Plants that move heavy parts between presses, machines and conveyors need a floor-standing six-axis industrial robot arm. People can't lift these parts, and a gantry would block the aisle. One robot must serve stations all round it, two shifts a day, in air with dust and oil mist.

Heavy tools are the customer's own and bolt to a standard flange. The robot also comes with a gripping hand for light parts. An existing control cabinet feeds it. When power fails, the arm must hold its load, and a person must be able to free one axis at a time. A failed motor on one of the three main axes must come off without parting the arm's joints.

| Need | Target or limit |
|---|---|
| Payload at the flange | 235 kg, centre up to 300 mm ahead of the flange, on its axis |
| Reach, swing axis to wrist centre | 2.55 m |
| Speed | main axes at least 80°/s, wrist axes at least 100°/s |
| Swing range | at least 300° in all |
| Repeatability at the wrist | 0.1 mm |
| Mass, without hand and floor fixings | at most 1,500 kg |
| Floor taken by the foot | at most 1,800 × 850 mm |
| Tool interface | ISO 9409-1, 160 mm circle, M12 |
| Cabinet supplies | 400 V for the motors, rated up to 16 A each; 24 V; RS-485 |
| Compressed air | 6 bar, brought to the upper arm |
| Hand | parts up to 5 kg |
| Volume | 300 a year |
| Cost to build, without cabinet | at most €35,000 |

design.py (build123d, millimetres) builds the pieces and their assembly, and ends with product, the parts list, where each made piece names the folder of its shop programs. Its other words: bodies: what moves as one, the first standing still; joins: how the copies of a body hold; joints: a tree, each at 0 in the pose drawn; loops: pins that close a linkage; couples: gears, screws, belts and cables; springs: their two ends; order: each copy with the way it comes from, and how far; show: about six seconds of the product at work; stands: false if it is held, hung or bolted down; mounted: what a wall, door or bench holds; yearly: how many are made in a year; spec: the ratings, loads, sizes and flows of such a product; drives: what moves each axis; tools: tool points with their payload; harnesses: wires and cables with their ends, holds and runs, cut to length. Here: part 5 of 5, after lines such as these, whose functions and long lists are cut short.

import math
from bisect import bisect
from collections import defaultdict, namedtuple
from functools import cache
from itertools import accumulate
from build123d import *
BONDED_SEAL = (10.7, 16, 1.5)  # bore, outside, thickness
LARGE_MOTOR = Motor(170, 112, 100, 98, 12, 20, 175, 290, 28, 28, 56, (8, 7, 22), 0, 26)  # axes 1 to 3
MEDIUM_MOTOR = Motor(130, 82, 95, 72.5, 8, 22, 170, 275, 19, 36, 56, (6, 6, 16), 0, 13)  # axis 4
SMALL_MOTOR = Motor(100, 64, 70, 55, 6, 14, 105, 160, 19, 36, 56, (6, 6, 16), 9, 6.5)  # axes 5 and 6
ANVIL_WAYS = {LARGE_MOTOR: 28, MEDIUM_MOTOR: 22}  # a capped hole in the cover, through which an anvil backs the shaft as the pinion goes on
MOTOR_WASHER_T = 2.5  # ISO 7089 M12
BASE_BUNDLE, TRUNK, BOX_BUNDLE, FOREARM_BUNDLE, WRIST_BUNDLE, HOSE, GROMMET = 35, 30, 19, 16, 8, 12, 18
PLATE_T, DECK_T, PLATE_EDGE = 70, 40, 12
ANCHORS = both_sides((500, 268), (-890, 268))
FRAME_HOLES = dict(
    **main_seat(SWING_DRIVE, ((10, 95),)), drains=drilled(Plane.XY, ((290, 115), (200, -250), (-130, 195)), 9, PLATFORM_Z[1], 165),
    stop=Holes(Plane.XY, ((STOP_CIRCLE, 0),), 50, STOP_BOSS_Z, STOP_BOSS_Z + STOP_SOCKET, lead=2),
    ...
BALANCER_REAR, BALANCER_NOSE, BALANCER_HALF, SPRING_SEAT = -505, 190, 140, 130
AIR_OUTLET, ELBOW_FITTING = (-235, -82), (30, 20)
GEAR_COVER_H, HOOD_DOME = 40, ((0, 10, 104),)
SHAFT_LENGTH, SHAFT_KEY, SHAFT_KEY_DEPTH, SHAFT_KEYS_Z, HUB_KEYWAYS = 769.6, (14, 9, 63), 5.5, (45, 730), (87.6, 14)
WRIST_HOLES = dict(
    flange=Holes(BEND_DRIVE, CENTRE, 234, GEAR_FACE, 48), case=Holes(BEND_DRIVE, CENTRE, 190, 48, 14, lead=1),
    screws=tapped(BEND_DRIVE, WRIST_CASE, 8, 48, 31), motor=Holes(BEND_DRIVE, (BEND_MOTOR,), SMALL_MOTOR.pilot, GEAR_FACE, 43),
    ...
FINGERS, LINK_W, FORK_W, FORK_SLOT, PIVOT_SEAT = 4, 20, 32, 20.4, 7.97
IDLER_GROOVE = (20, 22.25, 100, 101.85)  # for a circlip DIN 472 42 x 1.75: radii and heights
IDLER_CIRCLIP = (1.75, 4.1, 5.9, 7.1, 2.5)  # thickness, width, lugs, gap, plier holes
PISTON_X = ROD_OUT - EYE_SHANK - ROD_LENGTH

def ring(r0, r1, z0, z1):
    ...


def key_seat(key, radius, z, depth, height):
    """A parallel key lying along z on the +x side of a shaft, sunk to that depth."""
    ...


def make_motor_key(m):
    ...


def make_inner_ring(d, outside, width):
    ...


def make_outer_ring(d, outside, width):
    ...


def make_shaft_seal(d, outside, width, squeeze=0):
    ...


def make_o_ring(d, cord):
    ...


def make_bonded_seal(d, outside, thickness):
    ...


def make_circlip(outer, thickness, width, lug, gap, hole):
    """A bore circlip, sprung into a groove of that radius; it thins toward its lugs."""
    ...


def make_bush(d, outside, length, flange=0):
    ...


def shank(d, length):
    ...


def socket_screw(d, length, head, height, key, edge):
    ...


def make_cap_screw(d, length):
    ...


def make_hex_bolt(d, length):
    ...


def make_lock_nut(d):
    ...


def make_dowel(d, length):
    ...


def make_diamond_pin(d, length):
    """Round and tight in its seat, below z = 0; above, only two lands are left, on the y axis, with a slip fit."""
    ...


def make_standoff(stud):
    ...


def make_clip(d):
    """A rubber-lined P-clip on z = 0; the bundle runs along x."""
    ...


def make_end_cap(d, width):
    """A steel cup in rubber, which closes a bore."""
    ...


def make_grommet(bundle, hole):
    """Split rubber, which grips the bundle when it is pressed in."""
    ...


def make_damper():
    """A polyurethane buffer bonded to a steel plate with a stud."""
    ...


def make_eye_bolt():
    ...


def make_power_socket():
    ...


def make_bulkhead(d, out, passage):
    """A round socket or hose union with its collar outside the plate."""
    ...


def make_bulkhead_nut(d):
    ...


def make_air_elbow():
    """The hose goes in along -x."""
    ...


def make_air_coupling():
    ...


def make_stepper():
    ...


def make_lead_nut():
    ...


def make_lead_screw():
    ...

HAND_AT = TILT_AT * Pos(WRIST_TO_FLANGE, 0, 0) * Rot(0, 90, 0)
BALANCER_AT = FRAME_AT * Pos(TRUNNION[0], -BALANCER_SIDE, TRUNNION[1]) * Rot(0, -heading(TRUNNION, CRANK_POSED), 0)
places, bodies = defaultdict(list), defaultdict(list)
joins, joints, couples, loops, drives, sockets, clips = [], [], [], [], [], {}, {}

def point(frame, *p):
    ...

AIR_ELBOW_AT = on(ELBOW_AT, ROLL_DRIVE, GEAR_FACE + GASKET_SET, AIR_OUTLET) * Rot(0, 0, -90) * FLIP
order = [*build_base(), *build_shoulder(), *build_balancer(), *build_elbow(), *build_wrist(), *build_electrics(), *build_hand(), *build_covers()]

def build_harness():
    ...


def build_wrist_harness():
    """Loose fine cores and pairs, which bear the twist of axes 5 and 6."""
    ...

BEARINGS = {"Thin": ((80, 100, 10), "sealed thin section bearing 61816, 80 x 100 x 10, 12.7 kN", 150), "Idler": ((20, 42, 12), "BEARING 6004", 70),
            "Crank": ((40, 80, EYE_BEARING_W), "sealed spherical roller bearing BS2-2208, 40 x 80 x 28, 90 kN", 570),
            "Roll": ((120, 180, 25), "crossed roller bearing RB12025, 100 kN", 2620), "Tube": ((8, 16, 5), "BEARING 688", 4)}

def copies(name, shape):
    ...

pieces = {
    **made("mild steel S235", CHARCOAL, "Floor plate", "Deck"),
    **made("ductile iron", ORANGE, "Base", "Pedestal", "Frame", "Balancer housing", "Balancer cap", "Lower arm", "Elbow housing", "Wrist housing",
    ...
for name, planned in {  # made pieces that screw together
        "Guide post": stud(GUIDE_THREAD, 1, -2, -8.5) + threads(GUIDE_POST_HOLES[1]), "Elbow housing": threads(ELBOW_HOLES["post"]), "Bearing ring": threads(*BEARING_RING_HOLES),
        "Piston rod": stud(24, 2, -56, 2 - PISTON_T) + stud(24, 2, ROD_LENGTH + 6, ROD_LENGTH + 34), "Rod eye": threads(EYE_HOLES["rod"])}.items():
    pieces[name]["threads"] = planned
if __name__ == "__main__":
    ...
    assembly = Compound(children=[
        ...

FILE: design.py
        *copies("Thin bearing outer ring", make_outer_ring(*BEARINGS["Thin"][0])),  # Thin bearing outer ring
        *copies("Idler bearing inner ring", make_inner_ring(*BEARINGS["Idler"][0])),  # Idler bearing inner ring
        *copies("Idler bearing outer ring", make_outer_ring(*BEARINGS["Idler"][0])),  # Idler bearing outer ring
        *copies("Crank bearing inner ring", make_inner_ring(*BEARINGS["Crank"][0])),  # Crank bearing inner ring
        *copies("Crank bearing outer ring", make_outer_ring(*BEARINGS["Crank"][0])),  # Crank bearing outer ring
        *copies("Roll bearing inner ring", make_inner_ring(*BEARINGS["Roll"][0])),  # Roll bearing inner ring
        *copies("Roll bearing outer ring", make_outer_ring(*BEARINGS["Roll"][0])),  # Roll bearing outer ring
        *copies("Tube bearing inner ring", make_inner_ring(*BEARINGS["Tube"][0])),  # Tube bearing inner ring
        *copies("Tube bearing outer ring", make_outer_ring(*BEARINGS["Tube"][0])),  # Tube bearing outer ring
        *copies("Screw M3x6", make_cap_screw(3, 6)),  # Screw M3x6
        *copies("Screw M4x8", make_cap_screw(4, 8)),  # Screw M4x8
        *copies("Screw M5x12", make_cap_screw(5, 12)),  # Screw M5x12
        *copies("Screw M5x16", make_cap_screw(5, 16)),  # Screw M5x16
        *copies("Screw M5x20", make_cap_screw(5, 20)),  # Screw M5x20
        *copies("Screw M6x12", make_cap_screw(6, 12)),  # Screw M6x12
        *copies("Screw M6x16", make_cap_screw(6, 16)),  # Screw M6x16
        *copies("Screw M6x20", make_cap_screw(6, 20)),  # Screw M6x20
        *copies("Screw M6x25", make_cap_screw(6, 25)),  # Screw M6x25
        *copies("Screw M6x35", make_cap_screw(6, 35)),  # Screw M6x35
        *copies("Screw M6x45", make_cap_screw(6, 45)),  # Screw M6x45
        *copies("Screw M8x20", make_cap_screw(8, 20)),  # Screw M8x20
        *copies("Screw M8x30", make_cap_screw(8, 30)),  # Screw M8x30
        *copies("Screw M8x35", make_cap_screw(8, 35)),  # Screw M8x35
        *copies("Screw M10x35", make_cap_screw(10, 35)),  # Screw M10x35
        *copies("Screw M10x45", make_cap_screw(10, 45)),  # Screw M10x45
        *copies("Screw M10x85", make_cap_screw(10, 85)),  # Screw M10x85
        *copies("Screw M10x110", make_cap_screw(10, 110)),  # Screw M10x110
        *copies("Screw M12x25", make_cap_screw(12, 25)),  # Screw M12x25
        *copies("Screw M12x35", make_cap_screw(12, 35)),  # Screw M12x35
        *copies("Screw M12x50", make_cap_screw(12, 50)),  # Screw M12x50
        *copies("Screw M12x140", make_cap_screw(12, 140)),  # Screw M12x140
        *copies("Screw M16x50", make_cap_screw(16, 50)),  # Screw M16x50
        *copies("Dowel 6x16", make_dowel(6, 16)),  # Dowel 6x16
        *copies("Diamond pin 6x20", make_diamond_pin(6, 20)),  # Diamond pin 6x20
        *copies("Dowel 6x80", make_dowel(6, 80)),  # Dowel 6x80
        *copies("Diamond pin 8x20", make_diamond_pin(8, 20)),  # Diamond pin 8x20
        *copies("Dowel 8x32", make_dowel(8, 32)),  # Dowel 8x32
        *copies("Diamond pin 12x24", make_diamond_pin(12, 24)),  # Diamond pin 12x24
        *copies("Diamond pin 12x30", make_diamond_pin(12, 30)),  # Diamond pin 12x30
        *copies("Dowel 20x100", make_dowel(20, 100)),  # Dowel 20x100
        *copies("O-ring 56x3", make_o_ring(56, 3)),  # O-ring 56x3
        *copies("O-ring 57x2", make_o_ring(57, 2)),  # O-ring 57x2
        *copies("O-ring 72x2", make_o_ring(72, 2)),  # O-ring 72x2
        *copies("O-ring 97x2", make_o_ring(97, 2)),  # O-ring 97x2
        *copies("O-ring 102x2", make_o_ring(102, 2)),  # O-ring 102x2
        *copies("O-ring 135x3", make_o_ring(135, 3)),  # O-ring 135x3
        *copies("O-ring 138x3", make_o_ring(138, 3)),  # O-ring 138x3
        *copies("O-ring 185x3", make_o_ring(185, 3)),  # O-ring 185x3
        *copies("O-ring 200x3", make_o_ring(200, 3)),  # O-ring 200x3
        *copies("O-ring 270x3", make_o_ring(270, 3)),  # O-ring 270x3
        *copies("O-ring 279x3", make_o_ring(279, 3)),  # O-ring 279x3
        *copies("O-ring 335x3", make_o_ring(335, 3)),  # O-ring 335x3
        *copies("Clip 8", make_clip(WRIST_BUNDLE)),  # Clip 8
        *copies("Clip 16", make_clip(FOREARM_BUNDLE)),  # Clip 16
        *copies("Clip 30", make_clip(TRUNK)),  # Clip 30
        *copies("Clip 35", make_clip(BASE_BUNDLE)),  # Clip 35
        *copies("Wire tube seal", make_shaft_seal(8, 16, 7)),  # Wire tube seal
        *copies("Carrier cap", make_end_cap(50, 8)),  # Carrier cap
        *copies("Shaft cap", make_end_cap(16, 4)),  # Shaft cap
        *copies("End cap 28", make_end_cap(ANVIL_WAYS[LARGE_MOTOR], 4)),  # End cap 28
        *copies("End cap 22", make_end_cap(ANVIL_WAYS[MEDIUM_MOTOR], 4)),  # End cap 22
        *copies("Tube seal", make_shaft_seal(60, 100, 10)),  # Tube seal
        *copies("Roll tube seal", make_shaft_seal(50, 72, 8)),  # Roll tube seal
        *copies("Wrist seal", make_shaft_seal(135, 165, 10)),  # Wrist seal
        *copies("Rod bush", make_bush(40, 44, 40)),  # Rod bush
        *copies("Trunnion bush", make_bush(40, 44, 24, 53)),  # Trunnion bush
        *copies("Finger bush", make_bush(8, 10, LINK_W)),  # Finger bush
        *copies("Anchor bolt", make_hex_bolt(36, PLATE_T + 8)),  # Anchor bolt
        *copies("Anchor washer", ring(18.5, 55, 0, 8)),  # Anchor washer
        *copies("Foot bolt", make_hex_bolt(24, 110)),  # Foot bolt
        *copies("Washer M12", ring(6.5, 12, 0, MOTOR_WASHER_T)),  # Washer M12
        *copies("Washer M24", ring(12.5, 22, 0, 4)),  # Washer M24
        *copies("Palm bolt", make_hex_bolt(10, 45)),  # Palm bolt
        *copies("Palm nut", make_lock_nut(10)),  # Palm nut
        *copies("Piston nut", make_lock_nut(24)),  # Piston nut
        *copies("Clip nut", make_lock_nut(6)),  # Clip nut
        *copies("Bonded seal M10", make_bonded_seal(*BONDED_SEAL)),  # Bonded seal M10
        *copies("Earth lock washer", ring(3.2, 5.5, 0, 0.7)),  # Earth lock washer
        *copies("Earth screw", make_cap_screw(6, 12)),  # Earth screw
        *copies("Idler screw", socket_screw(8, 45, 14, 4.4, 5, 3)),  # Idler screw
        *copies("Idler washer", ring(4.2, 12, 0, 2)),  # Idler washer
        *copies("Idler circlip", make_circlip(IDLER_GROOVE[1], *IDLER_CIRCLIP)),  # Idler circlip
        *copies("Crank washer", ring(6.75, 25, 0, 4)),  # Crank washer
        *copies("Set screw", shank(5, 8)),  # Set screw
        *copies("Oil plug", socket_screw(12, 12, 17, 3, 6, 0.5)),  # Oil plug
        *copies("Port plug", socket_screw(27, 16, 32, 4, 12, 0.5)),  # Port plug
        *copies("Eye bolt", make_eye_bolt()),  # Eye bolt
        *copies("Board stud", make_standoff(6)),  # Board stud
        *copies("Board spacer", make_standoff(0)),  # Board spacer
        *copies("Damper", make_damper()),  # Damper
        *copies("Stop screw", shank(10, 25)),  # Stop screw
        *copies("Power socket", make_power_socket()),  # Power socket
        *copies("Signal socket", make_bulkhead(25, 24, False)),  # Signal socket
        *copies("Air inlet", make_bulkhead(20, 24, True)),  # Air inlet
        *copies("Signal socket nut", make_bulkhead_nut(25)),  # Signal socket nut
        *copies("Air inlet nut", make_bulkhead_nut(20)),  # Air inlet nut
        *copies("Air elbow", make_air_elbow()),  # Air elbow
        *copies("Air coupling", make_air_coupling()),  # Air coupling
        *copies("Hand motor", make_stepper()),  # Hand motor
        *copies("Lead screw", make_lead_screw()),  # Lead screw
        *copies("Lead nut", make_lead_nut()),  # Lead nut
        *copies("Motor key 8", make_motor_key(LARGE_MOTOR)),  # Motor key 8
        *copies("Motor key 6", make_motor_key(SMALL_MOTOR)),  # Motor key 6
        *copies("Shaft key", key_seat(SHAFT_KEY, 40, 0, SHAFT_KEY_DEPTH, SHAFT_KEY[1])),  # Shaft key
        *copies("Box grommet", make_grommet(BOX_BUNDLE, FRAME_HOLES["gland"])),  # Box grommet
        *copies("Wrist grommet", make_grommet(FOREARM_BUNDLE, WRIST_HOLES["passage"])),  # Wrist grommet
    ])

product = {
    "name": "Six-axis industrial robot, 235 kg, 2.55 m, with a four-finger hand",
    "yearly": 300,
    "pieces": pieces,
    "bodies": {"base": bodies["base"], **bodies},
    "joins": joins,
    "joints": joints,
    "couples": couples,
    "loops": loops,
    "drives": drives,
    "springs": [{"copy": f"{name} spring-1", "from": ["balancer", point(BALANCER_AT, SPRING_SEAT, 0, 0)], "to": ["balancer rod", point(BALANCER_AT, PISTON_X, 0, 0)]}
                for name in ("Outer", "Inner")],
    "tools": [{"on": "Tool flange-1", "at": point(HAND_AT), "payload_kg": 235}],
    "harnesses": [build_harness(), build_wrist_harness()],
    "order": order,
    "show": [{"move": {"shoulder": 32, "elbow": 6, "bend": -16, "grip": 24}, "seconds": 1.3}, {"move": {"grip": 6}, "seconds": 0.6},
             {"move": {"swing": 110, "shoulder": -15, "elbow": -20, "roll": 90, "bend": -60, "twist": 180}, "seconds": 1.6},
             {"move": {"swing": 150, "shoulder": 30, "elbow": 15, "roll": 0, "bend": -23, "twist": 90}, "seconds": 1.1}, {"move": {"grip": 24}, "seconds": 0.6},
             {"move": {"swing": 0, "shoulder": 0, "elbow": 0, "bend": 0, "twist": 0, "grip": 0}, "seconds": 1.8}],
    "stands": False,
    "mounted": ["Floor plate-1", *(f"Anchor bolt-{k + 1}" for k in range(len(ANCHORS)))],
    "spec": {"grams": 1000 * (1350 + 890 + 12), "volts": 400,  # the robot; floor plate with deck, and hand, estimated
             "mates": [["Tool flange-1", "PCD 160"]],
             "flows": [{"of": "air", "bar": 6, "in": point(AIR_ELBOW_AT, ELBOW_FITTING[0] - 3, 0, ELBOW_FITTING[1]), "out": point(AIR_ELBOW_AT, 0, 0, -GEAR_COVER_H - 12), "bore": 7}]},
}
